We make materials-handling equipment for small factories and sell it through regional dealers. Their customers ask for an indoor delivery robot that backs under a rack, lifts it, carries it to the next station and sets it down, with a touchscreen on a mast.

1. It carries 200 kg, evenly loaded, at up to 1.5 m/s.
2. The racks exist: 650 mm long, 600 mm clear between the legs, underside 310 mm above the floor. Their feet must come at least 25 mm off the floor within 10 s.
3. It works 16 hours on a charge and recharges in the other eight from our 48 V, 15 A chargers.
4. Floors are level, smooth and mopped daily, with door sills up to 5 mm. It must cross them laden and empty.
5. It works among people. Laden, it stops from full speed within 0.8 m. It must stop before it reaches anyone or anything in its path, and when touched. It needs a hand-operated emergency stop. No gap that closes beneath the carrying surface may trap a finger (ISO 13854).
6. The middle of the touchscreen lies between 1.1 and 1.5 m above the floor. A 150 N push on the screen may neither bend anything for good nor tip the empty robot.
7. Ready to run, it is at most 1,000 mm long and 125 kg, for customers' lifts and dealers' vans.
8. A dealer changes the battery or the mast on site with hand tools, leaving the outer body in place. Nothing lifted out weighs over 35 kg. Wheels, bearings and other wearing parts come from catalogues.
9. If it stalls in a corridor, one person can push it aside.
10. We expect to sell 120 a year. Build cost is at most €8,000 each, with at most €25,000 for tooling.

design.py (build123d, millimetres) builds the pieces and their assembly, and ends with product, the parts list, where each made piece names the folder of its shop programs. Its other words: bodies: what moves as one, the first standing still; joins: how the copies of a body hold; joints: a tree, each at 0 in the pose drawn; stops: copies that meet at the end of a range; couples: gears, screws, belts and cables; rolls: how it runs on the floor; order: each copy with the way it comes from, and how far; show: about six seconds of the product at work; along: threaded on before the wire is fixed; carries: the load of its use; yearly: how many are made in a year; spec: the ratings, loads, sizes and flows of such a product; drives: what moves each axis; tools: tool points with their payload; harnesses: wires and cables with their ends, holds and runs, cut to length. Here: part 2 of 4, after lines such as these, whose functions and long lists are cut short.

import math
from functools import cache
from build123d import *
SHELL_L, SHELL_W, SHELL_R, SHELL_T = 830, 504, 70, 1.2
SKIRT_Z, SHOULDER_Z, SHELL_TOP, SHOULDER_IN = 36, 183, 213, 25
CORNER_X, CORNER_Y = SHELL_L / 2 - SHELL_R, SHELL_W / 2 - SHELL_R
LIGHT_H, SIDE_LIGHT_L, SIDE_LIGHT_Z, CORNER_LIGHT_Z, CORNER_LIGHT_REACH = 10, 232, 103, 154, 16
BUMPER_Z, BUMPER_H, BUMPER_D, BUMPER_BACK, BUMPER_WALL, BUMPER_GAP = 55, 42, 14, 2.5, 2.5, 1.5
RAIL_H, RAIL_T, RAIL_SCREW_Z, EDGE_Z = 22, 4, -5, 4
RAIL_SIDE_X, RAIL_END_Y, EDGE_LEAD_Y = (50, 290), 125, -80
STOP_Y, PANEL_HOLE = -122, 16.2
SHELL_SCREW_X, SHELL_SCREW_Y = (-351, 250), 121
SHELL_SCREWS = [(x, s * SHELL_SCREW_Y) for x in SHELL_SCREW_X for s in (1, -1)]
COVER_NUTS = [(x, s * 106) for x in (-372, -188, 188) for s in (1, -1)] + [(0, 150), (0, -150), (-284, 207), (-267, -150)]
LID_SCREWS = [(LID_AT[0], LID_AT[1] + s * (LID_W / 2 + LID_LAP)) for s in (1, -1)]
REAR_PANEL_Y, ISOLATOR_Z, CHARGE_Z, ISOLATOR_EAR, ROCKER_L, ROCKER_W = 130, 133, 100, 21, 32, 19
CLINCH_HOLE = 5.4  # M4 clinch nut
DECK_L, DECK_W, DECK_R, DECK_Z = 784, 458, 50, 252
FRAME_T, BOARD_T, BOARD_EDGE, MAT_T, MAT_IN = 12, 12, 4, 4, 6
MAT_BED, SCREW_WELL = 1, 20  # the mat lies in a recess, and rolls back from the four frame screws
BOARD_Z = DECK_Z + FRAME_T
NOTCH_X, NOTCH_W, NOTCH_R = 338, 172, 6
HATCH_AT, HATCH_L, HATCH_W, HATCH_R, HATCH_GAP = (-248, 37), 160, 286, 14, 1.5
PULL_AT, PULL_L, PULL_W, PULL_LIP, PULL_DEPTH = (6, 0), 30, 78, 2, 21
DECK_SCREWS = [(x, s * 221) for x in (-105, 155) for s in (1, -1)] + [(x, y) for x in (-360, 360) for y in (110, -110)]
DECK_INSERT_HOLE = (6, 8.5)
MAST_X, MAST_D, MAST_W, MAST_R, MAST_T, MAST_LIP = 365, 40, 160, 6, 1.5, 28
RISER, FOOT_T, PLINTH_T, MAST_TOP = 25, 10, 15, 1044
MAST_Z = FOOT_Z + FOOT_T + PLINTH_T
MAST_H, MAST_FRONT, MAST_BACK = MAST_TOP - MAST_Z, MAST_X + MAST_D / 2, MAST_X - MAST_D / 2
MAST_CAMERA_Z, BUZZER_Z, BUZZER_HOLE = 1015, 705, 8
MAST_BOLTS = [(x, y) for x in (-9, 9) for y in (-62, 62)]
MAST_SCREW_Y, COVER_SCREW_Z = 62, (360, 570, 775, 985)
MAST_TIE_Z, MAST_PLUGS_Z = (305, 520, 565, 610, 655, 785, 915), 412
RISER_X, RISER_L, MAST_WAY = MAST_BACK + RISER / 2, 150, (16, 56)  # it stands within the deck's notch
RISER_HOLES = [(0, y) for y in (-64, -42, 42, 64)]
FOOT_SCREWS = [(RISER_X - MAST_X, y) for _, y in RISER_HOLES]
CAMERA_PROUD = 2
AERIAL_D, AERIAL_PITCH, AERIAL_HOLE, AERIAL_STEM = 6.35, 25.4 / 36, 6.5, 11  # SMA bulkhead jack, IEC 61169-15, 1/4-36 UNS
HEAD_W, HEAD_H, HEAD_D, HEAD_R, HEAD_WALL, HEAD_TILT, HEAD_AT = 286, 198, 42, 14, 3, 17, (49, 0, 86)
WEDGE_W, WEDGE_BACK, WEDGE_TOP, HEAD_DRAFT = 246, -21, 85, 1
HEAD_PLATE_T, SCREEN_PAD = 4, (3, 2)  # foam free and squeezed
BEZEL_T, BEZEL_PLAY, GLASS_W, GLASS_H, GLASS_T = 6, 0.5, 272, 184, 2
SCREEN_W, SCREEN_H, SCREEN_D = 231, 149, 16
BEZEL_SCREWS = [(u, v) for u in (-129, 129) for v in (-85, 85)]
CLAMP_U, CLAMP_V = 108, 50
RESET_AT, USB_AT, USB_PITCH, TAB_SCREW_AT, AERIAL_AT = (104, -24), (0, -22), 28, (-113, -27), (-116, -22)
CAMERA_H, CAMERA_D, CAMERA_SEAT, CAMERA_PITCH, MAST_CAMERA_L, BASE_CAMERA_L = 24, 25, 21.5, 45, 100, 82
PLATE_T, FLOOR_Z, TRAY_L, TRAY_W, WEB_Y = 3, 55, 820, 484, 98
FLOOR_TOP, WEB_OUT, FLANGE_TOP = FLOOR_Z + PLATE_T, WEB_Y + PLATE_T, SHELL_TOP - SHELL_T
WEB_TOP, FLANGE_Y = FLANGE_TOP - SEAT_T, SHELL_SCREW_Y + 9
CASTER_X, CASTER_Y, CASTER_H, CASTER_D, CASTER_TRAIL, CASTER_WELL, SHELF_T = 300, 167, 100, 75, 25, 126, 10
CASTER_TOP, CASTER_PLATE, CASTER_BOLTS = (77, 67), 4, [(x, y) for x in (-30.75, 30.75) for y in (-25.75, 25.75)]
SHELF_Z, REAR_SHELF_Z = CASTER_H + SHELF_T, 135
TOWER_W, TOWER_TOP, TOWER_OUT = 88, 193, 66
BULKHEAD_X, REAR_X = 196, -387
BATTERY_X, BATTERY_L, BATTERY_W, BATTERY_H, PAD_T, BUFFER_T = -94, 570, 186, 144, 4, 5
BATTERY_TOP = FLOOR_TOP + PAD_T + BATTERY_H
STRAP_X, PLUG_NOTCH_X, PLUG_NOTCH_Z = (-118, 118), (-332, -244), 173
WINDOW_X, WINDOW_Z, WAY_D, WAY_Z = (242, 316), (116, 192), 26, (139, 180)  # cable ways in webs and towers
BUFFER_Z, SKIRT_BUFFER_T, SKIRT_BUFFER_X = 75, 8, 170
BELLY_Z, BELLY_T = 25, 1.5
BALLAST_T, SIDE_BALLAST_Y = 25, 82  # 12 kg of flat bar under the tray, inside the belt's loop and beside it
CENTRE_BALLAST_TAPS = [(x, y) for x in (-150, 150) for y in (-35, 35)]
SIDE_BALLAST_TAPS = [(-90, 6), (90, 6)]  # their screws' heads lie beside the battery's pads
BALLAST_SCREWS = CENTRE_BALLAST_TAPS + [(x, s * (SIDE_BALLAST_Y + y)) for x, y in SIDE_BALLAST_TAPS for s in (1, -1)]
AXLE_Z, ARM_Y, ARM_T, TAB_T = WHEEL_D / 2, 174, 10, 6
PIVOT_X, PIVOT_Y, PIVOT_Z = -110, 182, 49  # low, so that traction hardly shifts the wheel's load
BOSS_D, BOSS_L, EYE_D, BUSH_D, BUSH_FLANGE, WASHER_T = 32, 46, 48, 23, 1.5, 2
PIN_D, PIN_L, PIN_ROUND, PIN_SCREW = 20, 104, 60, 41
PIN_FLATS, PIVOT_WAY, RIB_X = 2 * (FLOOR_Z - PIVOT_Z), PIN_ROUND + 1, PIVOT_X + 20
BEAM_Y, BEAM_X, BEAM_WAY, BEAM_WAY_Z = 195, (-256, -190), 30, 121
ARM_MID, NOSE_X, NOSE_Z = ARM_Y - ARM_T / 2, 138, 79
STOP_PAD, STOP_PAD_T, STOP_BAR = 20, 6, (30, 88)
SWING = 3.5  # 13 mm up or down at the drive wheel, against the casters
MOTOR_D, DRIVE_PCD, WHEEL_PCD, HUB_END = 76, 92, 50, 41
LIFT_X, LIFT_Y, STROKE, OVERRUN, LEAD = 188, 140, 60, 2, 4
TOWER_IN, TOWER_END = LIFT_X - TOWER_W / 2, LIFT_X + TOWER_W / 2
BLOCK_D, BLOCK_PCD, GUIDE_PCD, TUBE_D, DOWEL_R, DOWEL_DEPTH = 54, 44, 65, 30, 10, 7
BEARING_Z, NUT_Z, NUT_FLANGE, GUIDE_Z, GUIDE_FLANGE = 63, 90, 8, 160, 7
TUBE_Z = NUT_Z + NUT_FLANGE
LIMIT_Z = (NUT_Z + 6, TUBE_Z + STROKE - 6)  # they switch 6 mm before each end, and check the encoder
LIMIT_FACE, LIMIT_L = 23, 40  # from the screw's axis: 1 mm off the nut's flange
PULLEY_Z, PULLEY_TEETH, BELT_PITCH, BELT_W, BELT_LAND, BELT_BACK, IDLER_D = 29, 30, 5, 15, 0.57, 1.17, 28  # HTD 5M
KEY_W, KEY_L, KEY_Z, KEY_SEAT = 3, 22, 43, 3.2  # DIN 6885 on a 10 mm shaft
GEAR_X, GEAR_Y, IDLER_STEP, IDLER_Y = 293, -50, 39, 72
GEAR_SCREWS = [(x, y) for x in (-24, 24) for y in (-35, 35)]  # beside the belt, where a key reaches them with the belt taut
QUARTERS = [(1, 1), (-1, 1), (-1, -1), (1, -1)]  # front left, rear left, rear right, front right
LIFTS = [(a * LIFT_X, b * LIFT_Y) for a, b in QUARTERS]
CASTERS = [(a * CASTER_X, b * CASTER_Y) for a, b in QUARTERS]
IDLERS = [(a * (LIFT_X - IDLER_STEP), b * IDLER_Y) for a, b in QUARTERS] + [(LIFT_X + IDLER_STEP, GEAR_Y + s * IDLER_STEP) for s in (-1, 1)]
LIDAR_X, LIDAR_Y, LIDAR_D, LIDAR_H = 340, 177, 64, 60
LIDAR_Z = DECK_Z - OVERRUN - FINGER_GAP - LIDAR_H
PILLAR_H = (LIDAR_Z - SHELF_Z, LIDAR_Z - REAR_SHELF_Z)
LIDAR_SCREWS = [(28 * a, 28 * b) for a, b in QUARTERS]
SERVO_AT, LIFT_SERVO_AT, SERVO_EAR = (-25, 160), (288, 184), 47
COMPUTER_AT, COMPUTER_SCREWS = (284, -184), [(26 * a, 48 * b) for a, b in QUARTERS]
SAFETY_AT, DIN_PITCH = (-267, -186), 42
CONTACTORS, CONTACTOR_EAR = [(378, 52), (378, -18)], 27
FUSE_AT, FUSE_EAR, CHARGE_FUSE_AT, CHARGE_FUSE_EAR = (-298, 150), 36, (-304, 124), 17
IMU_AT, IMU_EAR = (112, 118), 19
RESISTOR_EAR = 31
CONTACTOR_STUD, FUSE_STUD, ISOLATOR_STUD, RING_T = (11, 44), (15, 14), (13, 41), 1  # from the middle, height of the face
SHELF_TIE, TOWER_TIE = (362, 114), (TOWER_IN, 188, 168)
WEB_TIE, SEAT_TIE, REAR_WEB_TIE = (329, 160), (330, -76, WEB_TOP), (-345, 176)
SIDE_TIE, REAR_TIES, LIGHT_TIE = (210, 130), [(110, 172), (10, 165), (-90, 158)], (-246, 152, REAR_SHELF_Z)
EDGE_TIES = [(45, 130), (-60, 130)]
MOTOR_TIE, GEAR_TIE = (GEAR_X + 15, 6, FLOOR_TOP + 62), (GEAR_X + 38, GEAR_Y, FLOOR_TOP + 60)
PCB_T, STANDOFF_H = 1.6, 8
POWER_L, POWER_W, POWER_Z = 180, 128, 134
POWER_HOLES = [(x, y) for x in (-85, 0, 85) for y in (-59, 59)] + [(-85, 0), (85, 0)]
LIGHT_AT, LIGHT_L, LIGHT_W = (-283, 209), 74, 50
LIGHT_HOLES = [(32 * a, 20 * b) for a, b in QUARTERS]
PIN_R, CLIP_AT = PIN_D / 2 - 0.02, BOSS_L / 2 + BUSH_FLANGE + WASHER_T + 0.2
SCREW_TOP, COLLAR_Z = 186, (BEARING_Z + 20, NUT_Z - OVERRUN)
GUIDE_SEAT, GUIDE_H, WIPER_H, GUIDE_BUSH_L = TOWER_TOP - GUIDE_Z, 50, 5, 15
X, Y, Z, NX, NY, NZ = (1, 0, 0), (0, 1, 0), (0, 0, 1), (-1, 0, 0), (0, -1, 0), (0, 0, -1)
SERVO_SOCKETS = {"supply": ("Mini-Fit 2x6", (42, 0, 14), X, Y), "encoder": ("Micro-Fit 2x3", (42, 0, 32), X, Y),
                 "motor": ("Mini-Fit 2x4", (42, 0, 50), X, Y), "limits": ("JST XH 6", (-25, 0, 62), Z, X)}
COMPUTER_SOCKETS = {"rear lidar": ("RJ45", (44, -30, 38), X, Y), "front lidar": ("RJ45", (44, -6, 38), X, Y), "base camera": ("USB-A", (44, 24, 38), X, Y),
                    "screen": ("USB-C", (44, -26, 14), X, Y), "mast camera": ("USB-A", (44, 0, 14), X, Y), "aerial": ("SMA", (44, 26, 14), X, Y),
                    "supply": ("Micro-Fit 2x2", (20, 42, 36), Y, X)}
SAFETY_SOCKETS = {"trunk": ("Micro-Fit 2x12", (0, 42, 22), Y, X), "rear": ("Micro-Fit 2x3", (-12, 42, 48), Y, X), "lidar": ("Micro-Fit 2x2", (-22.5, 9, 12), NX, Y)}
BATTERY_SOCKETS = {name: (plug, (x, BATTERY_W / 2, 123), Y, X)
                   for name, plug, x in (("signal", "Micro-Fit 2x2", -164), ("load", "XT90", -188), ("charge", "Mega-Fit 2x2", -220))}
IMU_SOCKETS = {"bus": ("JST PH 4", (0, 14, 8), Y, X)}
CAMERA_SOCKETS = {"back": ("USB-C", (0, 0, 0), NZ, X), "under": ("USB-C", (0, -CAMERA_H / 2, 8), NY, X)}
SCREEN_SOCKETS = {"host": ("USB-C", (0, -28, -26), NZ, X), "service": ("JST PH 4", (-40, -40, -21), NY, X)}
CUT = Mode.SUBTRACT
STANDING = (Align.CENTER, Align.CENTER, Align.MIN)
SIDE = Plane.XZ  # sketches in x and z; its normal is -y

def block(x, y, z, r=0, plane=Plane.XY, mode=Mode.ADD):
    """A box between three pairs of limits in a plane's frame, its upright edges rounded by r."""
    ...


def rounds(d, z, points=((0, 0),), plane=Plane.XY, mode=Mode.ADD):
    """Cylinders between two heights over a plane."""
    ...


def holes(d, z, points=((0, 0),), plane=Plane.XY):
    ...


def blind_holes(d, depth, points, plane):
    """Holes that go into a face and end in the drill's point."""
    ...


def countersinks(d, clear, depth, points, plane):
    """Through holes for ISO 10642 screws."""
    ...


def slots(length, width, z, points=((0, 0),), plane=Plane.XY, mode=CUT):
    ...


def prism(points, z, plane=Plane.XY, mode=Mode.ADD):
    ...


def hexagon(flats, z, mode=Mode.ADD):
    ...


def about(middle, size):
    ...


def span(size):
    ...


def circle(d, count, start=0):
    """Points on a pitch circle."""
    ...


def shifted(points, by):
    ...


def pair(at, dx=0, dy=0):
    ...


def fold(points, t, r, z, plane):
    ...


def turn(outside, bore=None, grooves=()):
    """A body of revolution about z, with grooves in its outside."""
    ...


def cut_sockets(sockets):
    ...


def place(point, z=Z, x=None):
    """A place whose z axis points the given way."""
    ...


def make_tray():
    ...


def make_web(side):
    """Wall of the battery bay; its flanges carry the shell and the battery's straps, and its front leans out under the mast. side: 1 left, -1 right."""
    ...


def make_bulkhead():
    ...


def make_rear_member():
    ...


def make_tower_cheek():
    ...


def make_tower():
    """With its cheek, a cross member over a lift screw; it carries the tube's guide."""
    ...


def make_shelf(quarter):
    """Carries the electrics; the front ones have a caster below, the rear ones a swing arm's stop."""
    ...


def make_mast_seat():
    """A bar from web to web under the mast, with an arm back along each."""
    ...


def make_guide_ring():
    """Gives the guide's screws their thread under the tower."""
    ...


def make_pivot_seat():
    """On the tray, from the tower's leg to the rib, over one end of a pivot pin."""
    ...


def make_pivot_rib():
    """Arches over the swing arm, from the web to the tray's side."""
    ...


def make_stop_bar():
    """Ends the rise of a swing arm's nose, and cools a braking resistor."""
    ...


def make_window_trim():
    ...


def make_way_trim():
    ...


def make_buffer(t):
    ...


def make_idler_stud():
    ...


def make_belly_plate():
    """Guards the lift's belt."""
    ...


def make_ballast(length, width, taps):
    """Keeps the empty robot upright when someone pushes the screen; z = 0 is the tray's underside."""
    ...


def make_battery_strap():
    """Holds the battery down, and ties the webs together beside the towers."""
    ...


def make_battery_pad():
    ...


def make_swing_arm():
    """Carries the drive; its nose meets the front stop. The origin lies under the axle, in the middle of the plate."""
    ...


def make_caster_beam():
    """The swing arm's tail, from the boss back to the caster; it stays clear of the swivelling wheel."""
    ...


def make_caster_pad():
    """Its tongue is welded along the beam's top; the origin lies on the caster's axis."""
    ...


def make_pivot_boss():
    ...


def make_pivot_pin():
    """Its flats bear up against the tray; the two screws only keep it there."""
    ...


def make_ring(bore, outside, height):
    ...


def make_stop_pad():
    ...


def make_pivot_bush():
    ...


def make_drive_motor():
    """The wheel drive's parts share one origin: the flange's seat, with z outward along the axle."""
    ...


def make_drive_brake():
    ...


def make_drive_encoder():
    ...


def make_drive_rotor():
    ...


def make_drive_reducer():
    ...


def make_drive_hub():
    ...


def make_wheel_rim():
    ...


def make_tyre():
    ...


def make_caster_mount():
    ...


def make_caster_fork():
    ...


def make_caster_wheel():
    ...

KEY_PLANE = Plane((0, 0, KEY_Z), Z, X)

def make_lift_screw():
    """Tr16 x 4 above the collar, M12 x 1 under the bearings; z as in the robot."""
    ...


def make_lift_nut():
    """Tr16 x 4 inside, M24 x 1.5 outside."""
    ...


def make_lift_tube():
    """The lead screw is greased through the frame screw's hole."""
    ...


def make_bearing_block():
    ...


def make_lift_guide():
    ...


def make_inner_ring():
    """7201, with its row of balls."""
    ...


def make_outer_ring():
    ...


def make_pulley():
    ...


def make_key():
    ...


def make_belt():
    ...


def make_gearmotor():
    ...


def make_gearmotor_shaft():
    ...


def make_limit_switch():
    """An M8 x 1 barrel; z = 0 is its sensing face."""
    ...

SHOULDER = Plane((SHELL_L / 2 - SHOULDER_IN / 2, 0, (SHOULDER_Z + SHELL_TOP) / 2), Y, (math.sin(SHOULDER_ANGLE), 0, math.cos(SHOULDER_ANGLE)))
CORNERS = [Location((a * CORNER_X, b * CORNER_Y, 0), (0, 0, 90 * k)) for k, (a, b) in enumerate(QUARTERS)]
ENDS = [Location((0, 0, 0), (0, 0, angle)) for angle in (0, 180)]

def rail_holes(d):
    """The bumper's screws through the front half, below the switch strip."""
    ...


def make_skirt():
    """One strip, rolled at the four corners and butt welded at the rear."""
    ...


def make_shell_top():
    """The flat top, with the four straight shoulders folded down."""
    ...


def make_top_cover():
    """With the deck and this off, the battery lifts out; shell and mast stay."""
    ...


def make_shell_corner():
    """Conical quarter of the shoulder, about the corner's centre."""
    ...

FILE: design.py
def make_bumper():
    """Hollow D section, laid round one end of the skirt."""
    x, y = SHELL_L / 2, SHELL_W / 2
    with BuildPart() as bumper:
        with BuildLine() as way:
            FilletPolyline((BUMPER_GAP / 2, y), (x, y), (x, -y), (BUMPER_GAP / 2, -y), radius=SHELL_R)
        with BuildSketch(Plane((BUMPER_GAP / 2, y, 0), Y, X)) as section:
            Rectangle(BUMPER_D, BUMPER_H, align=(Align.MIN, Align.CENTER))
            fillet(section.vertices().group_by(Axis.X)[-1], BUMPER_D - 1)
            with Locations((BUMPER_BACK, 0)):
                Rectangle(BUMPER_D - BUMPER_BACK - BUMPER_WALL, BUMPER_H - 18, align=(Align.MIN, Align.CENTER), mode=CUT)
        sweep(path=way.line)
        rail_holes(4.5)
        holes(4.5, (CORNER_X, x + BUMPER_BACK), [(EDGE_LEAD_Y, EDGE_Z)], Plane.YZ)  # keeps the lead off the steel
    return bumper.part


def round_the_end(out, t, height):
    """A strip inside the bumper, out from the skirt."""
    x, y = SHELL_L / 2 + out, SHELL_W / 2 + out
    fold([(20, y), (x, y), (x, -y), (20, -y)], t, SHELL_R + out, span(height), Plane.XY)


def make_bumper_rail():
    with BuildPart() as rail:
        round_the_end(BUMPER_BACK, RAIL_T, RAIL_H)
        rail_holes(4)
        holes(7, (CORNER_X, SHELL_L), [(EDGE_LEAD_Y, EDGE_Z)], Plane.YZ)
    return rail.part


def make_bumper_switch():
    with BuildPart() as strip:
        round_the_end(BUMPER_BACK + RAIL_T, 4, 10)
    return strip.part


def make_camera_bracket():
    """The feet lie on z = 0, the inside of the panel."""
    leg = MAST_CAMERA_L / 2 + 2
    with BuildPart() as bracket:
        fold([(leg + 16, 0), (leg, 0), (leg, -CAMERA_SEAT), (-leg, -CAMERA_SEAT), (-leg, 0), (-leg - 16, 0)], MAST_T, MAST_T, span(22), SIDE)
        back = (-CAMERA_SEAT, -CAMERA_SEAT - MAST_T)
        holes(3.4, back, pair((0, 0), CAMERA_PITCH / 2))
        block(span(20), span(12), back, 3, mode=CUT)
    return bracket.part


def make_camera(length):
    with BuildPart() as camera:
        slots(length, CAMERA_H, (0, CAMERA_D), mode=Mode.ADD)
        holes(13, (CAMERA_D - 2, CAMERA_D), [(k * length / 4, 0) for k in (-1, 0, 1)])
        holes(3, (0, 6), pair((0, 0), CAMERA_PITCH / 2))
        cut_sockets(CAMERA_SOCKETS)
    return camera.part


def make_lens():
    with BuildPart() as lens:
        rounds(13, (0, 2))
        fillet(lens.edges().sort_by(Axis.Z)[-1], 1.5)
    return lens.part


def make_stop_body():
    with BuildPart() as body:
        turn([(8, -10), (8, 0), (15, 0), (15, 8), (13, 10)])
        holes(10.1, (-6, 10))
    return body.part


def make_stop_head():
    with BuildPart() as head:
        rounds(26, (14, 23))
        fillet(head.edges().sort_by(Axis.Z)[-1], 4)
        rounds(10, (-2, 14))
    return head.part


def make_stop_contacts():
    with BuildPart() as contacts:
        block(span(18), span(18), (-26, -10), 2)
    return contacts.part


# ---------------------------------------------------------------- deck


def deck_outline(inset, t):
    block(span(DECK_L - 2 * inset), span(DECK_W - 2 * inset), (0, t), DECK_R - inset)


def mast_notch(t):
    block((NOTCH_X, DECK_L), span(NOTCH_W), (0, t), NOTCH_R, mode=CUT)


def hatch_opening(t):
    block(about(HATCH_AT[0], HATCH_L + 2 * HATCH_GAP), about(HATCH_AT[1], HATCH_W + 2 * HATCH_GAP), (0, t), HATCH_R + HATCH_GAP, mode=CUT)


def make_deck_frame():
    through = (0, FRAME_T)
    with BuildPart() as frame:
        deck_outline(0, FRAME_T)
        mast_notch(FRAME_T)
        for x in ((-158, -12), (12, 158), (218, 312)):
            block(x, span(370), through, 20, mode=CUT)
        block((-322, -218), about(HATCH_AT[1], HATCH_W - 14), through, 12, mode=CUT)
        holes(10, through, LIFTS)  # wide, so that the frame leaves each tube where its guide holds it
        blind_holes(5.5, 6, shifted(LIFTS, (DOWEL_R, 0)), Plane((0, 0, 0), X, NZ))
        holes(6, through, DECK_SCREWS)
    return frame.part


def make_deck_board():
    with BuildPart() as board:
        deck_outline(0, BOARD_T)
        fillet(board.edges().group_by(Axis.Z)[-1], BOARD_EDGE)
        mast_notch(BOARD_T)
        hatch_opening(BOARD_T)
        rim = MAT_IN - 0.5
        block(span(DECK_L - 2 * rim), span(DECK_W - 2 * rim), (BOARD_T - MAT_BED, BOARD_T), DECK_R - rim, mode=CUT)
        holes(SCREW_WELL, (0, BOARD_T), [LIFTS[0], *LIFTS[2:]])
        holes(DECK_INSERT_HOLE[0], (0, DECK_INSERT_HOLE[1]), DECK_SCREWS)
    return board.part


def make_deck_mat():
    t = MAT_T + MAT_BED
    with BuildPart() as mat:
        deck_outline(MAT_IN, t)
        mast_notch(t)
        hatch_opening(t)
    return mat.part


def hatch_layer(t, lip):
    with BuildPart() as layer:
        block(span(HATCH_L), span(HATCH_W), (0, t), HATCH_R)
        block(about(PULL_AT[0], PULL_L + 0.6 - 2 * lip), about(PULL_AT[1], PULL_W + 0.6 - 2 * lip), (0, t), 9.3 - lip, mode=CUT)
    return layer.part


def make_hatch():
    with BuildPart() as hatch:
        add(hatch_layer(BOARD_T, PULL_LIP))
        holes(SCREW_WELL, (0, BOARD_T), [(-LIFT_X - HATCH_AT[0], LIFT_Y - HATCH_AT[1])])
    return hatch.part


def make_hatch_mat():
    return hatch_layer(MAT_T, 0)


def make_hatch_pull():
    length, width = PULL_L - 2 * PULL_LIP, PULL_W - 2 * PULL_LIP
    with BuildPart() as pull:
        block(span(PULL_L), span(PULL_W), (0, MAT_T), 9)
        block(span(length), span(width), (-PULL_DEPTH, 0), 7)
        block(span(length - 3), span(width - 3), (1.5 - PULL_DEPTH, MAT_T), 5.5, mode=CUT)
        block((-length / 2, -7), span(width - 20), (0.5, MAT_T - 1))  # finger ledge
    return pull.part


# ---------------------------------------------------------------- mast and head


def make_riser():
    """Carries the mast across the scanning gap, with its cables inside."""
    with BuildPart() as riser:
        block(span(RISER), span(RISER_L), span(RISER))
        block(span(MAST_WAY[0]), span(MAST_WAY[1]), span(RISER), 7, mode=CUT)
        holes(9, span(RISER), RISER_HOLES)
    return riser.part


def mast_block(inset, t):
    block(span(MAST_D - 2 * inset), span(MAST_W - 2 * inset), (0, t), MAST_R - inset)


def foot_block(inset, t):
    """A layer of the mast's foot, with the cable way and the four long screws' holes."""
    mast_block(inset, t)
    block((-12, 8), span(MAST_WAY[1]), (0, t), 7, mode=CUT)
    holes(9, (0, t), FOOT_SCREWS)


def make_mast_foot():
    """No larger than the mast, so that the deck passes it and closes no gap."""
    with BuildPart() as foot:
        foot_block(0, FOOT_T)
        countersinks(6, 6.6, FOOT_T, MAST_BOLTS[2:], Plane((0, 0, 0), X, NZ))
    return foot.part


def make_plinth():
    with BuildPart() as plinth:
        foot_block(1, PLINTH_T)
        holes(6.6, (0, PLINTH_T), MAST_BOLTS[2:])
    return plinth.part


def make_mast_base():
    with BuildPart() as base:
        foot_block(MAST_T + 0.1, FOOT_T)  # the open channel springs onto it
        holes(6, (0, FOOT_T), MAST_BOLTS[2:])
    return base.part


def make_mast_cap():
    """Carries the head; the cables are laid in from the rear."""
    with BuildPart() as cap:
        mast_block(MAST_T + 0.1, FOOT_T)
        block((-MAST_D, 10), span(80), (0, FOOT_T), 9, mode=CUT)
        holes(6, (0, FOOT_T), MAST_BOLTS)
    return cap.part


def lip_points(heights):
    return [(s * MAST_SCREW_Y, z - MAST_Z) for z in heights for s in (1, -1)]


def make_mast():
    """A channel with two return lips, open to the rear."""
    x, y = MAST_D / 2, MAST_W / 2
    with BuildPart() as mast:
        fold([(-x, MAST_LIP - y), (-x, -y), (x, -y), (x, y), (-x, y), (-x, y - MAST_LIP)], MAST_T, MAST_R - MAST_T, (0, MAST_H), Plane.XY)
        slots(MAST_CAMERA_L + 1.2, CAMERA_H + 1.2, (0, x), [(0, MAST_CAMERA_Z - MAST_Z)], Plane.YZ)
        holes(BUZZER_HOLE, (0, x), [(0, BUZZER_Z - MAST_Z)], Plane.YZ)
        holes(CLINCH_HOLE, (-x, 0), lip_points(COVER_SCREW_Z), Plane.YZ)
    return mast.part


def make_mast_cover():
    with BuildPart() as cover:
        block(span(MAST_W - 2 * MAST_R - 2), (0, MAST_H - 1), (0, MAST_T), 2)
        holes(5, (0, MAST_T), lip_points(COVER_SCREW_Z))
    return cover.part


def make_camera_bezel():
    with BuildPart() as bezel:
        slots(MAST_CAMERA_L + 6, CAMERA_H + 6, (0, CAMERA_PROUD), mode=Mode.ADD)
        slots(MAST_CAMERA_L + 0.8, CAMERA_H + 0.8, (0, CAMERA_PROUD))
    return bezel.part


FACE = Plane(HEAD_AT, Y, (math.cos(math.radians(HEAD_TILT)), 0, math.sin(math.radians(HEAD_TILT))))  # the screen, from the mast's top
# In the screen's frame: the mast's top, and the head's drafted underside and top (across, and depth from the screen)
NECK = Plane(FACE.location.inverse())
LEAN = math.tan(math.radians(HEAD_DRAFT))
UNDER, OVER = (Plane((0, s * (HEAD_H / 2 + BEZEL_T * LEAN), 0), (-s, 0, 0), (0, s, -LEAN)) for s in (-1, 1))


def head_slab(inset, z, mode=Mode.ADD):
    block(span(HEAD_W - 2 * inset), span(HEAD_H - 2 * inset), z, HEAD_R - inset, mode=mode)


def head_form(inset):
    """The screen's tray and the wedge behind it, as one solid."""
    back, half = WEDGE_BACK + inset, WEDGE_W / 2 - inset
    narrow = half - (HEAD_AT[0] - back) * LEAN
    with BuildPart() as form:
        prism([(back, -narrow), (HEAD_AT[0], -half), (HEAD_AT[0], half), (back, narrow)], (inset, HEAD_H + 20), NECK)
        floor = form.faces().sort_by(Axis(NECK.origin, NECK.z_dir))[0].edges().sort_by(Axis.X)
        fillet([floor[0], floor[-1]], HEAD_R - inset)
        split(bisect_by=Plane.XY.offset(inset + 1 - HEAD_D), keep=Keep.BOTTOM)
        split(bisect_by=OVER.offset(WEDGE_TOP - inset - HEAD_H / 2), keep=Keep.BOTTOM)
        with BuildSketch(Plane.XY.offset(-BEZEL_T)):
            RectangleRounded(HEAD_W - 2 * inset, HEAD_H - 2 * inset, HEAD_R - inset)
        extrude(amount=inset + BEZEL_T - HEAD_D, taper=HEAD_DRAFT)
        fillet(form.faces().filter_by(Plane.XY).sort_by(Axis.Z)[0].outer_wire().edges(), 1 if inset else 3)
    return form.part


def head_screw_wells():
    with BuildPart() as wells:
        with Locations(*((u, v, -HEAD_D) for u, v in BEZEL_SCREWS)):
            Cone(5, 4.6, HEAD_D - SCREEN_D - HEAD_WALL, align=STANDING)
        rounds(5.2, (-SCREEN_D - HEAD_WALL, -SCREEN_D), BEZEL_SCREWS)  # room for unlike shrinkage
    return wells.part


def head_openings(mode, out=HEAD_H / 2):
    """What one side core leaves in the underside: reset button, USB socket, three screws and the cable way."""
    wall = (HEAD_H / 2 - HEAD_WALL - 1, out)
    rounds(PANEL_HOLE, wall, [RESET_AT], SIDE, mode)
    block(about(USB_AT[0], 16), about(USB_AT[1], 9), wall, 2, SIDE, mode)
    rounds(3.4, wall, [*pair(USB_AT, USB_PITCH / 2), TAB_SCREW_AT], SIDE, mode)
    block(span(80), (-84, -58), (58, out), 5, SIDE, mode)


def make_head_housing():
    with BuildPart() as housing:
        add(head_form(0))
        add(head_form(HEAD_WALL), mode=CUT)
        with Locations(*((u, v, HEAD_WALL - HEAD_D) for u, v in BEZEL_SCREWS)):
            Cone(7, 6.6, HEAD_D - SCREEN_D - HEAD_WALL, align=STANDING)
        add(head_screw_wells(), mode=CUT)
        head_openings(CUT)
        holes(7, (0, HEAD_WALL), MAST_BOLTS, NECK)
        holes(AERIAL_HOLE, (0, -HEAD_WALL), [AERIAL_AT], OVER)
    return housing.part


def make_head_plate():
    """Clamps the head's floor to the mast, out to its walls."""
    with BuildPart() as plate:
        block((-17, 27), span(200), (0, HEAD_PLATE_T), 4)
        block((-30, 17), span(84), (0, HEAD_PLATE_T), 6, mode=CUT)
        holes(7, (0, HEAD_PLATE_T), MAST_BOLTS)
    return plate.part


def make_bezel():
    tab = (-HEAD_WALL - BEZEL_PLAY, -HEAD_WALL - 8)
    with BuildPart() as bezel:
        head_slab(0, (-BEZEL_T, 0))
        fillet(bezel.edges().group_by(Axis.Z)[-1], 2)
        head_slab(HEAD_WALL + BEZEL_PLAY, (-BEZEL_T - 3, -BEZEL_T))  # register
        head_slab(HEAD_WALL + BEZEL_PLAY + 2, (-BEZEL_T - 3, -BEZEL_T), CUT)
        block(span(SCREEN_W + 9), span(SCREEN_H + 6), (SCREEN_PAD[1] - SCREEN_D, -BEZEL_T), 3)
        rounds(10, (-SCREEN_D, -BEZEL_T), BEZEL_SCREWS)
        block(about(TAB_SCREW_AT[0], 10), (TAB_SCREW_AT[1] - 5, 1 - BEZEL_T), tab, plane=UNDER)
        block(span(GLASS_W + 0.8), span(GLASS_H + 0.8), (-GLASS_T, 0), 8.4, mode=CUT)
        block(span(SCREEN_W + 1), span(SCREEN_H + 1), (-SCREEN_D, 0), 1, mode=CUT)
        holes(5, (-SCREEN_D, 9 - SCREEN_D), BEZEL_SCREWS)
        holes(4, tab, [TAB_SCREW_AT], UNDER)
    return bezel.part


def make_screen_clamp():
    with BuildPart() as clamp:
        block((-7, 13), span(2 * CLAMP_V + 20), (-MAST_T, 0), 3)
        holes(3.4, (-MAST_T, 0), pair((0, 0), dy=CLAMP_V))
    return clamp.part


def make_screen_pad():
    with BuildPart() as pad:
        block((8, 12), span(2 * CLAMP_V), (0, SCREEN_PAD[0]))
    return pad.part


def make_screen():
    with BuildPart() as screen:
        block(span(GLASS_W), span(GLASS_H), (-GLASS_T, 0), 8)
        block(span(SCREEN_W), span(SCREEN_H), (-SCREEN_D, -GLASS_T), 2)
        block(span(120), span(80), (-26, -SCREEN_D), 4)
        holes(3, (-SCREEN_D, 6 - SCREEN_D), [(a * CLAMP_U, b * CLAMP_V) for a, b in QUARTERS])
        cut_sockets(SCREEN_SOCKETS)
    return screen.part


def make_reset_button():
    with BuildPart() as button:
        turn([(8, -15), (8, 0), (13, 0), (13, 1.2), (11, 2.5)])
    return button.part


def make_usb_socket():
    with BuildPart() as socket:
        block(span(USB_PITCH + 8), span(11), (-12, 0), 3)
        block(span(12.6), span(5.2), (-9, 0), mode=CUT)  # USB-A
        holes(3, (-7, 0), pair((0, 0), USB_PITCH / 2))
    return socket.part


def make_aerial():
    with BuildPart() as aerial:
        rounds(10, (0, 34))
        fillet(aerial.edges().sort_by(Axis.Z)[-1], 3)
        rounds(AERIAL_D, (-AERIAL_STEM, 0))
    return aerial.part


def make_buzzer():
    with BuildPart() as buzzer:
        rounds(24, (0, 12))
        holes(5, (0, 4))
    return buzzer.part


def make_tie_mount():
    with BuildPart() as mount:
        block(span(19), span(19), (0, 1.5), 2)
        block(span(10), span(10), (1.5, 5.5))
        block(span(5), span(10), (1.5, 3.8), mode=CUT)  # the tie crosses the cable, which runs along x
    return mount.part


# ---------------------------------------------------------------- electrics


def make_power_board():
    with BuildPart() as board:
        block(span(POWER_L), span(POWER_W), (0, PCB_T))
        holes(3.2, (0, PCB_T), POWER_HOLES)
    return board.part


def make_light_board():
    with BuildPart() as board:
        block(span(LIGHT_L), span(LIGHT_W), (0, PCB_T))
        holes(3.2, (0, PCB_T), LIGHT_HOLES)
    return board.part


def make_battery():
    with BuildPart() as battery:  # fifteen prismatic cells of 36 x 170 x 130 in one row
        block(span(BATTERY_L), span(BATTERY_W), (0, BATTERY_H), 5)
        chamfer(battery.edges().filter_by(Plane.XY), 4)
        for x in (-150, 150):  # handles, folded flat
            block(about(x, 70), span(130), (BATTERY_H - 8, BATTERY_H), 12, mode=CUT)
            block(about(x, 50), span(120), (BATTERY_H - 8, BATTERY_H - 1), 12)
            block(about(x, 36), span(106), (BATTERY_H - 8, BATTERY_H), 5, mode=CUT)
        cut_sockets(BATTERY_SOCKETS)
    return battery.part


def eared_case(length, width, height, ear):
    """A case on a 3 mm base that has a hole for M4 at each end."""
    block(span(length), span(width), (0, height), 2)
    block(span(2 * ear + 10), span(min(width, 24) - 4), (0, 3), 3)
    holes(4.5, (0, 3), pair((0, 0), ear))


def studs(half, face, plane=Plane.XY):
    """Two M5 terminals."""
    rounds(5, (face, face + 8), pair((0, 0), half), plane)


def make_servo_drive():
    with BuildPart() as drive:
        eared_case(84, 30, 62, SERVO_EAR)
        cut_sockets(SERVO_SOCKETS)
    return drive.part


def make_contactor():
    with BuildPart() as contactor:
        eared_case(42, 38, CONTACTOR_STUD[1], CONTACTOR_EAR)
        studs(*CONTACTOR_STUD)
    return contactor.part


def make_fuse_holder():
    with BuildPart() as holder:
        eared_case(60, 22, FUSE_STUD[1], FUSE_EAR)
        block(span(16), span(12), (14, 21), 1)
        studs(*FUSE_STUD)
    return holder.part


def make_charge_fuse():
    with BuildPart() as holder:
        eared_case(24, 14, 20, CHARGE_FUSE_EAR)
    return holder.part


def make_resistor():
    with BuildPart() as resistor:
        eared_case(50, 20, 16, RESISTOR_EAR)
    return resistor.part


def make_imu():
    with BuildPart() as imu:
        eared_case(28, 28, 14, IMU_EAR)
        cut_sockets(IMU_SOCKETS)
    return imu.part


def make_computer():
    with BuildPart() as computer:
        block(span(88), span(84), (0, 56), 3)
        block(span(66), span(106), (0, 3), 3)
        for k in range(-4, 5):
            block(span(88), about(8 * k, 4), (50, 56), mode=CUT)
        holes(4.5, (0, 3), COMPUTER_SCREWS)
        cut_sockets(COMPUTER_SOCKETS)
    return computer.part


def make_din_rail():
    """EN 60715, 35 x 7.5."""
    with BuildPart() as rail:
        fold([(-17.5, 6.5), (-13.5, 6.5), (-13.5, 0), (13.5, 0), (13.5, 6.5), (17.5, 6.5)], 1, 0.5, span(58), Plane.YZ)
        holes(4.5, (0, 1), pair((0, 0), DIN_PITCH / 2))
    return rail.part


def make_safety_controller():
    with BuildPart() as controller:
        block(span(45), span(84), (4, 70), 2)
        block(span(45), span(35.2), (6.45, 7.5), mode=CUT)
        block(span(45), span(31), (4, 7.5), mode=CUT)
        cut_sockets(SAFETY_SOCKETS)
    return controller.part


def make_lidar():
    """It scans 5 mm below its top."""
    with BuildPart() as lidar:
        block(span(68), span(68), (0, 4), 6)
        rounds(LIDAR_D + 4, (4, 22))
        rounds(LIDAR_D, (22, LIDAR_H))
        fillet(lidar.edges().sort_by(Axis.Z)[-1], 2)
        holes(4.5, (0, 4), LIDAR_SCREWS)
    return lidar.part


def make_isolator():
    """z = 0 is the panel's front; the flat rocker stays behind the bumper's line."""
    with BuildPart() as isolator:
        block(span(51), span(ROCKER_W), (-ISOLATOR_STUD[1], -SHELL_T), 1)
        block(span(ROCKER_L), span(ROCKER_W), (-SHELL_T, 1.5), 1)
        prism([(-13, 1.5), (13, 1.5), (13, 5), (0, 2.5), (-13, 2.5)], span(14), SIDE)
        holes(3, (-SHELL_T, -7), pair((0, 0), ISOLATOR_EAR))
        studs(*ISOLATOR_STUD, Plane((0, 0, 0), X, NZ))
    return isolator.part


def make_charge_socket():
    """Its contacts are sleeves, sunk in the insulator."""
    with BuildPart() as socket:
        rounds(20, (-20, 0))
        rounds(25, (0, 2))
        rounds(20, (2, 7))
        holes(3, (-6, 7), pair((0, 0), 4.5))
        holes(1.5, (-6, 7), pair((0, 0), dy=5))  # pilot
    return socket.part


def make_charge_cap():
    with BuildPart() as cap:
        rounds(25, (2, 9))
        fillet(cap.edges().sort_by(Axis.Z)[-1], 1.5)
        holes(19.7, (2, 7))
    return cap.part


# ---------------------------------------------------------------- standard parts

CAP_HEADS = {3: (5.5, 2.5), 4: (7, 3), 5: (8.5, 4), 6: (10, 5), 8: (13, 6)}  # head diameter and key


@cache
def make_cap_screw(d, length):
    """ISO 4762."""
    head, key = CAP_HEADS[d]
    with BuildPart() as screw:
        turn([(0.4 * d, -length), (d / 2, 0.1 * d - length), (d / 2, 0), (head / 2, 0), (head / 2, 0.9 * d), (0.45 * head, d)])
        hexagon(key, (0.45 * d, d), CUT)
    return screw.part


@cache
def make_button_screw(d, length):
    """ISO 7380."""
    with BuildPart() as screw:
        turn([(0.4 * d, -length), (d / 2, 0.1 * d - length), (d / 2, 0), (0.95 * d, 0), (0.95 * d, 0.08 * d), (0.86 * d, 0.22 * d), (0.39 * d, 0.55 * d)])
        hexagon(0.6 * d, (0.22 * d, d), CUT)
    return screw.part


@cache
def make_countersunk_screw(d, length):
    """ISO 10642."""
    with BuildPart() as screw:
        turn([(0.4 * d, -length), (d / 2, 0.1 * d - length), (d / 2, -0.62 * d), (1.12 * d, 0)])
        hexagon(0.64 * d, (-0.44 * d, 0), CUT)
    return screw.part


def make_caster_bolt():
    """ISO 4017 M8 x 12."""
    with BuildPart() as bolt:
        rounds(8, (-12, 0))
        hexagon(13, (0, 5.3))
    return bolt.part


def make_set_screw():
    """ISO 4026 M4 x 6."""
    with BuildPart() as screw:
        turn([(1.5, -6), (2, -5.5), (2, 0)])
        hexagon(2, (-2, 0), CUT)
    return screw.part


@cache
def make_nut(d, flats, height, collar=0):
    with BuildPart() as nut:
        hexagon(flats, (0, height))
        if collar:
            rounds(flats - 1.5, (height, height + collar))
        holes(d, (0, height + collar))
    return nut.part


def make_clinch_nut():
    with BuildPart() as nut:
        turn([(2.7, -0.9), (2.7, 0), (3.95, 0), (3.95, 2)], [(2, -0.9), (2, 2)])
    return nut.part


@cache
def make_insert(d, length):
    with BuildPart() as insert:
        rounds(d + 1, (-length, 0))
        holes(d, (-length, 0))
    return insert.part


@cache
def make_standoff(d, flats, height, stud):
    with BuildPart() as standoff:
        hexagon(flats, (0, height))
        rounds(d, (-stud, 0))
        holes(d, (height - 2 * d, height))
    return standoff.part


@cache
def make_circlip(bore, outside, t):
    with BuildPart() as clip:
        rounds(outside, (0, t))
        holes(bore, (0, t))
        block((0, outside), span(bore / 5), (0, t), mode=CUT)
    return clip.part


def make_dowel():
    with BuildPart() as dowel:
        rounds(4, (0, 12))
    return dowel.part


# ---------------------------------------------------------------- places


def spots(base, points, z=0, way=Z):
    """Places on a pattern of points, in the frame of base."""
    return [base * place((x, y, z), way, X) for x, y in points]


def every(bases, points, z=0, way=Z):
    return [spot for base in bases for spot in spots(base, points, z, way)]


def on_web(side, at, out=0):
    return place((at[0], side * (WEB_OUT + out), at[1]), (0, side, 0), X)


def stop_pad(way, face, under, y):
    """The place, under a plate, where a face of the swing arm meets the pad's far edge at the end of its swing. way: 1 ahead of the pivot, -1 behind."""
    swing = math.radians(SWING)
    reach = ((under - STOP_PAD_T - PIVOT_Z) * math.cos(swing) - (face - PIVOT_Z)) / math.sin(swing)
    return Pos(PIVOT_X + way * (reach - STOP_PAD / 2), y, under - STOP_PAD_T)


HOME = Location()
SIDES = (1, -1)
LIFT_AXES = spots(HOME, LIFTS)
TOWERS = [axis * Rot(0, 0, 90 - 90 * b) for axis, (a, b) in zip(LIFT_AXES, QUARTERS)]
PULLEY_AXES = [axis * Rot(0, 0, 90 - 90 * b) for axis, (a, b) in zip(LIFT_AXES, QUARTERS)] + [Location((GEAR_X, GEAR_Y, 0), (0, 0, -90))]
GEARMOTOR = Pos(GEAR_X, GEAR_Y, FLOOR_TOP)
LIMITS = [place((LIFT_X - LIMIT_FACE, LIFT_Y, z), X, Y) for z in LIMIT_Z]
LIMIT_NUTS = [place((x, LIFT_Y, z), way, Y) for x, way in ((TOWER_IN + PLATE_T, X), (TOWER_IN, NX)) for z in LIMIT_Z]
CASTER_TOPS = spots(HOME, CASTERS, CASTER_H)
DRIVES = [place((0, s * ARM_Y, AXLE_Z), (0, s, 0), X) for s in SIDES]
PIVOTS = [place((PIVOT_X, s * PIVOT_Y, PIVOT_Z), (0, -s, 0), X) for s in SIDES]
PIN_ENDS = [at for s in SIDES for at in pair((PIVOT_X, s * PIVOT_Y), dy=PIN_SCREW)]
PIVOT_FACES = [pivot * place((0, 0, 0), (0, 0, s), X) for pivot in PIVOTS for s in SIDES]
STOP_BARS = [place((TOWER_IN - STOP_BAR[0] / 2, s * (TRAY_W - PLATE_T - STOP_BAR[1]) / 2, CASTER_H), Z, (0, s, 0)) for s in SIDES]
STOP_PADS = [*(stop_pad(1, NOSE_Z, CASTER_H, s * ARM_MID) for s in SIDES), *(stop_pad(-1, SHELF_Z, REAR_SHELF_Z - TAB_T, s * CASTER_Y) for s in SIDES)]
RESISTORS = [bar * Pos(0, 0, TAB_T) for bar in STOP_BARS]
BULKHEAD = place((BULKHEAD_X, 0, POWER_Z), X, Y)
LIGHT_BOARD = Pos(*LIGHT_AT, REAR_SHELF_Z)
BATTERY = Pos(BATTERY_X, 0, FLOOR_TOP + PAD_T)

SERVOS = [*(on_web(s, SERVO_AT) for s in SIDES), place((*LIFT_SERVO_AT, SHELF_Z), Z, NY)]
CONTACTOR_PLACES = [place((*at, FLOOR_TOP), Z, Y) for at in CONTACTORS]
FUSE, CHARGE_FUSE = Pos(*FUSE_AT, REAR_SHELF_Z), Pos(*CHARGE_FUSE_AT, REAR_SHELF_Z)
IMU = on_web(-1, IMU_AT)
COMPUTER, DIN_RAIL = Pos(*COMPUTER_AT, SHELF_Z), Pos(*SAFETY_AT, REAR_SHELF_Z)
LIDARS = [end * Pos(LIDAR_X, LIDAR_Y, LIDAR_Z) for end in ENDS]
ISOLATOR, CHARGE, RELEASE = (place((-SHELL_L / 2, s * REAR_PANEL_Y, z), NX, Y) for s, z in ((1, ISOLATOR_Z), (1, CHARGE_Z), (-1, CHARGE_Z)))
CORNER_LIGHTS = [corner * Pos(0, 0, CORNER_LIGHT_Z) for corner in CORNERS]
SIDE_LIGHTS = [place((0, s * (SHELL_W / 2 - SHELL_T), SIDE_LIGHT_Z), (0, s, 0), X) for s in SIDES]
BUMPERS = [end * Pos(0, 0, BUMPER_Z) for end in ENDS]
RAILS = every(BUMPERS, [(0, 0)], RAIL_SCREW_Z)
STOP = SHOULDER.location * Pos(STOP_Y, 0, 0)
CAMERA_PANELS = [SHOULDER.offset(-SHELL_T).location, place((MAST_FRONT - MAST_T, 0, MAST_CAMERA_Z), X, Y)]
CAMERAS = [panel * Pos(0, 0, -CAMERA_SEAT) for panel in CAMERA_PANELS]
LENSES = [spot for camera, length in zip(CAMERAS, (BASE_CAMERA_L, MAST_CAMERA_L))
          for spot in spots(camera, [(k * length / 4, 0) for k in (-1, 0, 1)], CAMERA_D - 2)]
MAST_LIPS = place((MAST_BACK, 0, MAST_Z), X, Y)
HEAD = Pos(MAST_X, 0, MAST_TOP)
SCREEN = HEAD * FACE.location
CHIN = SCREEN * UNDER.location
RESET, SERVICE_USB, AERIAL = CHIN * Pos(*RESET_AT), CHIN * Pos(*USB_AT, -HEAD_WALL), SCREEN * OVER.location * Pos(*AERIAL_AT)
BUZZER = place((MAST_FRONT - MAST_T, 0, BUZZER_Z), NX, Y)
TIE_MOUNTS = [*(place((SHELF_TIE[0], s * SHELF_TIE[1], SHELF_Z), Z, Y) for s in SIDES), place(MOTOR_TIE, Z, X), place(GEAR_TIE, Z, Y), place(TOWER_TIE, NX, Y),
              on_web(1, WEB_TIE), place(SEAT_TIE, NZ, X), *(place((MAST_FRONT - MAST_T, 0, z), NX, Z) for z in MAST_TIE_Z),
              *(place((a * SIDE_TIE[0], b * (SHELL_W / 2 - SHELL_T), SIDE_TIE[1]), (0, -b, 0), X) for a, b in QUARTERS),
              *(place((SHELL_T - SHELL_L / 2, *at), X, Y) for at in REAR_TIES), on_web(-1, WEB_TIE), place(LIGHT_TIE, Z, Y),
              *(place((SHELL_T - SHELL_L / 2, *at), X, Y) for at in EDGE_TIES), on_web(-1, REAR_WEB_TIE)]
TERMINALS = [spot for base, (half, face) in [*((at, CONTACTOR_STUD) for at in CONTACTOR_PLACES), (FUSE, FUSE_STUD), (ISOLATOR * Rot(180, 0, 0), ISOLATOR_STUD)]
             for spot in spots(base, pair((0, 0), half), face)]
CLINCHED = {"Mast-1": spots(MAST_LIPS, lip_points(COVER_SCREW_Z), MAST_T), "Shell top-1": spots(HOME, COVER_NUTS, FLANGE_TOP, NZ),
            "Top cover-1": spots(HOME, LID_SCREWS, SHELL_TOP, NZ), "Chassis tray-1": every(CONTACTOR_PLACES, pair((0, 0), CONTACTOR_EAR), -PLATE_T, NZ),
            **{web: [*(place((x, s * WEB_Y, z), (0, -s, 0)) for x, z in pair(SERVO_AT, SERVO_EAR) + more),
                     *spots(HOME, [(x, s * SHELL_SCREW_Y) for x in STRAP_X], BATTERY_TOP - PLATE_T, NZ),
                     place((SHELL_SCREW_X[0], s * SHELL_SCREW_Y, FLANGE_TOP - PLATE_T), NZ)]
               for web, s, more in (("Left web-1", 1, []), ("Right web-1", -1, pair(IMU_AT, IMU_EAR)))}}
CLINCH_NUTS = [spot for nuts in CLINCHED.values() for spot in nuts]
BATTERY_BUFFERS = [*(place((x, s * WEB_Y, z), (0, -s, 0), X) for s in SIDES for x in (-280, 130) for z in (BUFFER_Z, 160)),
                   *(place((x, y, BUFFER_Z), way, Y) for x, way in ((BULKHEAD_X, NX), (REAR_X + PLATE_T, X)) for y in (-42, 42))]
WAY_TRIMS = [place((a * LIFT_X + x - b * PLATE_T / 2, b * WEB_OUT, sum(WAY_Z) / 2), (b, 0, 0), (0, b, 0)) for a, b in QUARTERS for x in span(TOWER_W - PLATE_T)]
CLAMPS = [SCREEN * end * Pos(CLAMP_U, 0, -SCREEN_D) for end in ENDS]
HATCH = Pos(*HATCH_AT, BOARD_Z)
CENTRE = [(0, 0)]


def put(piece, places):
    return [spot * piece for spot in places]


if __name__ == "__main__":
    assembly = Compound(children=[
        HOME * make_tray(),  # Chassis tray-1
        HOME * make_web(1),  # Left web-1
        HOME * make_web(-1),  # Right web-1
        BULKHEAD * make_bulkhead(),  # Bulkhead-1
        place((REAR_X, 0, FLOOR_TOP), X, Y) * make_rear_member(),  # Rear member-1
        *put(make_tower(), TOWERS),  # Lift tower
        *put(make_tower_cheek(), TOWERS),  # Tower cheek
        Pos(0, 0, CASTER_H) * make_shelf(0),  # Front left shelf-1
        Pos(0, 0, REAR_SHELF_Z - TAB_T) * make_shelf(1),  # Rear left shelf-1
        Pos(0, 0, REAR_SHELF_Z - TAB_T) * make_shelf(2),  # Rear right shelf-1
        Pos(0, 0, CASTER_H) * make_shelf(3),  # Front right shelf-1
        Pos(0, 0, WEB_TOP) * make_mast_seat(),  # Mast seat-1
        *put(make_guide_ring(), every(LIFT_AXES, CENTRE, TOWER_TOP - PLATE_T - TAB_T)),  # Guide nut plate
        *put(make_pivot_seat(), spots(HOME, PIN_ENDS, FLOOR_TOP)),  # Pivot seat
        *put(make_pivot_rib(), [Pos(RIB_X + PLATE_T / 2, 0, FLOOR_TOP) * end for end in ENDS]),  # Pivot rib
        *put(make_stop_bar(), STOP_BARS),  # Stop bar
        *put(make_window_trim(), [Pos(0, WEB_OUT, 0) * SIDE.location, Pos(0, -WEB_Y, 0) * SIDE.location]),  # Window edge trim
        *put(make_way_trim(), WAY_TRIMS),  # Tower edge trim
        *put(make_buffer(SKIRT_BUFFER_T), [place((a * SKIRT_BUFFER_X, b * TRAY_W / 2, BUFFER_Z), (0, b, 0), X) for a, b in QUARTERS]),  # Skirt buffer
        *put(make_idler_stud(), spots(HOME, IDLERS, BELLY_Z + BELLY_T)),  # Idler stud
        Pos(0, 0, BELLY_Z) * make_belly_plate(),  # Belly plate-1
        *put(make_button_screw(4, 8), spots(HOME, IDLERS, BELLY_Z, NZ)),  # Belly screw
        Pos(0, 0, FLOOR_Z) * make_ballast(400, 100, CENTRE_BALLAST_TAPS),  # Centre ballast-1
        *put(make_ballast(260, 40, SIDE_BALLAST_TAPS), [end * Pos(0, SIDE_BALLAST_Y, FLOOR_Z) for end in ENDS]),  # Side ballast
        *put(make_button_screw(4, 8), spots(HOME, BALLAST_SCREWS, FLOOR_TOP)),  # Ballast screw

        *put(make_caster_mount(), CASTER_TOPS),  # Caster mount
        *put(make_caster_fork(), CASTER_TOPS),  # Caster fork
        *put(make_caster_wheel(), spots(HOME, shifted(CASTERS, (-CASTER_TRAIL, 0)), CASTER_D / 2)),  # Caster wheel
        *put(make_caster_bolt(), every(CASTER_TOPS, CASTER_BOLTS, -CASTER_PLATE, NZ)),  # Caster bolt
        *put(make_swing_arm(), spots(HOME, [(0, s * ARM_MID) for s in SIDES])),  # Swing arm
        *put(make_caster_beam(), spots(HOME, [(0, s * BEAM_Y) for s in SIDES])),  # Caster beam
        *put(make_caster_pad(), [place((-CASTER_X, s * CASTER_Y, CASTER_H + SHELF_T / 2), (0, 0, s), X) for s in SIDES]),  # Caster pad
        *put(make_pivot_boss(), every(PIVOTS, CENTRE, -BOSS_L / 2)),  # Pivot boss
        *put(make_pivot_bush(), every(PIVOT_FACES, CENTRE, BOSS_L / 2)),  # Pivot bush
        *put(make_ring(PIN_D + 0.1, 28, WASHER_T), every(PIVOT_FACES, CENTRE, BOSS_L / 2 + BUSH_FLANGE + 0.2)),  # Pivot washer
        *put(make_pivot_pin(), PIVOTS),  # Pivot pin
        *put(make_circlip(19, 24.2, 1.2), every(PIVOT_FACES, CENTRE, CLIP_AT)),  # Pivot circlip
        *put(make_cap_screw(8, 25), spots(HOME, PIN_ENDS, FLOOR_Z - PIN_FLATS, NZ)),  # Pivot screw
        *put(make_drive_motor(), DRIVES),  # Drive motor
        *put(make_drive_brake(), DRIVES),  # Drive brake
        *put(make_drive_encoder(), DRIVES),  # Drive encoder
        *put(make_drive_rotor(), DRIVES),  # Drive rotor
        *put(make_drive_reducer(), DRIVES),  # Drive reducer
        *put(make_ring(50, 65, 7), [drive * Pos(0, 0, z) for drive in DRIVES for z in (11, 22)]),  # Hub bearing
        *put(make_drive_hub(), DRIVES),  # Drive hub
        *put(make_cap_screw(6, 16), every(DRIVES, circle(DRIVE_PCD, 6, 30), -ARM_T, NZ)),  # Drive screw
        *put(make_wheel_rim(), DRIVES),  # Wheel rim
        *put(make_tyre(), DRIVES),  # Tyre
        *put(make_cap_screw(6, 12), every(DRIVES, circle(WHEEL_PCD, 6), HUB_END + 5)),  # Wheel screw
        *put(make_stop_pad(), STOP_PADS),  # Stop pad

        *put(make_bearing_block(), every(LIFT_AXES, CENTRE, FLOOR_TOP)),  # Bearing block
        *put(make_cap_screw(5, 12), every(LIFT_AXES, circle(BLOCK_PCD, 4, 45), FLOOR_Z, NZ)),  # Block screw
        *put(make_inner_ring(), [axis * Pos(0, 0, BEARING_Z + z) for axis in LIFT_AXES for z in (0, 10)]),  # Bearing inner ring
        *put(make_outer_ring(), [axis * Pos(0, 0, BEARING_Z + z) for axis in LIFT_AXES for z in (0, 10)]),  # Bearing outer ring
        *put(make_circlip(28, 33.7, 1.2), every(LIFT_AXES, CENTRE, COLLAR_Z[0] + 0.05)),  # Bearing circlip
        *put(make_lift_screw(), PULLEY_AXES[:4]),  # Lift lead screw
        *put(make_nut(12, 18, 6), every(LIFT_AXES, CENTRE, BEARING_Z, NZ)),  # Bearing nut
        *put(make_lift_nut(), every(LIFT_AXES, CENTRE, NUT_Z)),  # Lift nut
        *put(make_lift_tube(), every(LIFT_AXES, CENTRE, TUBE_Z)),  # Lift tube
        *put(make_dowel(), every(LIFT_AXES, [(DOWEL_R, 0)], DECK_Z - DOWEL_DEPTH)),  # Tube dowel
        *put(make_lift_guide(), every(LIFT_AXES, CENTRE, GUIDE_Z)),  # Lift guide
        *put(make_ring(TUBE_D + 0.06, 34.06, GUIDE_BUSH_L), [axis * Pos(0, 0, GUIDE_Z + z) for axis in LIFT_AXES for z in (0.5, 29.5)]),  # Guide bush
        *put(make_ring(TUBE_D - 0.06, 38.08, WIPER_H), every(LIFT_AXES, CENTRE, GUIDE_Z + GUIDE_H - WIPER_H)),  # Wiper
        *put(make_cap_screw(5, 16), every(LIFT_AXES, circle(GUIDE_PCD, 4, 45), GUIDE_Z + GUIDE_SEAT + GUIDE_FLANGE)),  # Guide screw
        GEARMOTOR * make_gearmotor(),  # Lift gearmotor-1
        PULLEY_AXES[4] * make_gearmotor_shaft(),  # Gearmotor shaft-1
        *put(make_cap_screw(6, 14), spots(GEARMOTOR, GEAR_SCREWS, -PLATE_T, NZ)),  # Gearmotor screw
        *put(make_key(), [axis * KEY_PLANE.offset(KEY_SEAT).location for axis in PULLEY_AXES]),  # Pulley key
        *put(make_pulley(), every(PULLEY_AXES, CENTRE, PULLEY_Z)),  # Pulley
        *put(make_set_screw(), [axis * place((0, 11, PULLEY_Z + 23), Y) for axis in PULLEY_AXES]),  # Pulley set screw
        *put(make_ring(10, 16, 17), spots(HOME, IDLERS, PULLEY_Z + 1.1)),  # Idler hub
        *put(make_ring(16.04, IDLER_D, 16.4), spots(HOME, IDLERS, PULLEY_Z + 1.4)),  # Idler roller
        *put(make_circlip(9.6, 13.2, 1), spots(HOME, IDLERS, PULLEY_Z)),  # Idler circlip
        Pos(0, 0, PULLEY_Z + 2) * make_belt(),  # Lift belt-1
        *put(make_limit_switch(), LIMITS),  # Limit switch
        *put(make_nut(8, 13, 4), LIMIT_NUTS),  # Limit nut

        *put(make_battery_pad(), spots(HOME, pair((BATTERY_X, 0), dy=70), FLOOR_TOP)),  # Battery pad
        *put(make_buffer(BUFFER_T), BATTERY_BUFFERS),  # Battery buffer
        BATTERY * make_battery(),  # Battery-1
        *put(make_battery_strap(), spots(HOME, [(x, 0) for x in STRAP_X], BATTERY_TOP)),  # Battery strap
        *put(make_button_screw(4, 8), spots(HOME, [(x, s * SHELL_SCREW_Y) for x in STRAP_X for s in SIDES], BATTERY_TOP + PLATE_T)),  # Strap screw
        *put(make_standoff(3, 5.5, STANDOFF_H, 5), spots(BULKHEAD, POWER_HOLES, PLATE_T) + spots(LIGHT_BOARD, LIGHT_HOLES)),  # Board standoff
        BULKHEAD * Pos(0, 0, PLATE_T + STANDOFF_H) * make_power_board(),  # Power board-1
        LIGHT_BOARD * Pos(0, 0, STANDOFF_H) * make_light_board(),  # Light board-1
        *put(make_cap_screw(3, 6), spots(BULKHEAD, POWER_HOLES, PLATE_T + STANDOFF_H + PCB_T)),  # Board screw
        *put(make_cap_screw(3, 6), spots(LIGHT_BOARD, LIGHT_HOLES, STANDOFF_H + PCB_T)),  # Board screw
        *put(make_servo_drive(), SERVOS),  # Servo driver
        *put(make_cap_screw(4, 8), every(SERVOS, pair((0, 0), SERVO_EAR), 3)),  # Driver screw
        *put(make_contactor(), CONTACTOR_PLACES),  # Contactor
        *put(make_cap_screw(4, 8), every(CONTACTOR_PLACES, pair((0, 0), CONTACTOR_EAR), 3)),  # Unit screw
        FUSE * make_fuse_holder(),  # Main fuse-1
        *put(make_cap_screw(4, 8), spots(FUSE, pair((0, 0), FUSE_EAR), 3)),  # Unit screw
        CHARGE_FUSE * make_charge_fuse(),  # Charge fuse-1
        *put(make_cap_screw(4, 8), spots(CHARGE_FUSE, pair((0, 0), CHARGE_FUSE_EAR), 3)),  # Unit screw
        COMPUTER * make_computer(),  # Computer-1
        *put(make_cap_screw(4, 8), spots(COMPUTER, COMPUTER_SCREWS, 3)),  # Unit screw
        *put(make_resistor(), RESISTORS),  # Braking resistor
        *put(make_cap_screw(4, 8), every(RESISTORS, pair((0, 0), RESISTOR_EAR), 3)),  # Unit screw
        IMU * make_imu(),  # Inertial sensor-1
        *put(make_cap_screw(4, 8), spots(IMU, pair((0, 0), IMU_EAR), 3)),  # Sensor screw
        DIN_RAIL * make_din_rail(),  # DIN rail-1
        *put(make_button_screw(4, 6), spots(DIN_RAIL, pair((0, 0), DIN_PITCH / 2), 1)),  # DIN rail screw
        DIN_RAIL * make_safety_controller(),  # Safety controller-1
        *put(make_standoff(4, 8, PILLAR_H[0], 6), spots(LIDARS[0], LIDAR_SCREWS, -PILLAR_H[0])),  # Sensor pillar
        *put(make_standoff(4, 8, PILLAR_H[1], 6), spots(LIDARS[1], LIDAR_SCREWS, -PILLAR_H[1])),  # Rear sensor pillar
        *put(make_lidar(), LIDARS),  # Lidar
        *put(make_cap_screw(4, 10), every(LIDARS, LIDAR_SCREWS, 4)),  # Pillar screw
        ISOLATOR * make_isolator(),  # Isolator-1
        *put(make_button_screw(3, 6), spots(ISOLATOR, pair((0, 0), ISOLATOR_EAR))),  # Isolator screw
        *put(make_nut(5, 8, 4.7), every(TERMINALS, CENTRE, RING_T)),  # Terminal nut
        CHARGE * make_charge_socket(),  # Charge socket-1
        CHARGE * Pos(0, 0, -SHELL_T - 3) * make_nut(20, 24, 3),  # Charge socket nut-1
        CHARGE * make_charge_cap(),  # Charge socket cap-1
        RELEASE * make_reset_button(),  # Brake release-1
        RELEASE * Pos(0, 0, -SHELL_T - 3) * make_nut(16, 19, 3),  # Brake release nut-1

        HOME * make_skirt(),  # Shell skirt-1
        HOME * make_shell_top(),  # Shell top-1
        *put(make_shell_corner(), CORNERS),  # Shell corner
        *put(make_button_screw(4, 8), spots(HOME, SHELL_SCREWS, SHELL_TOP)),  # Shell screw
        Pos(0, 0, SHELL_TOP) * make_top_cover(),  # Top cover-1
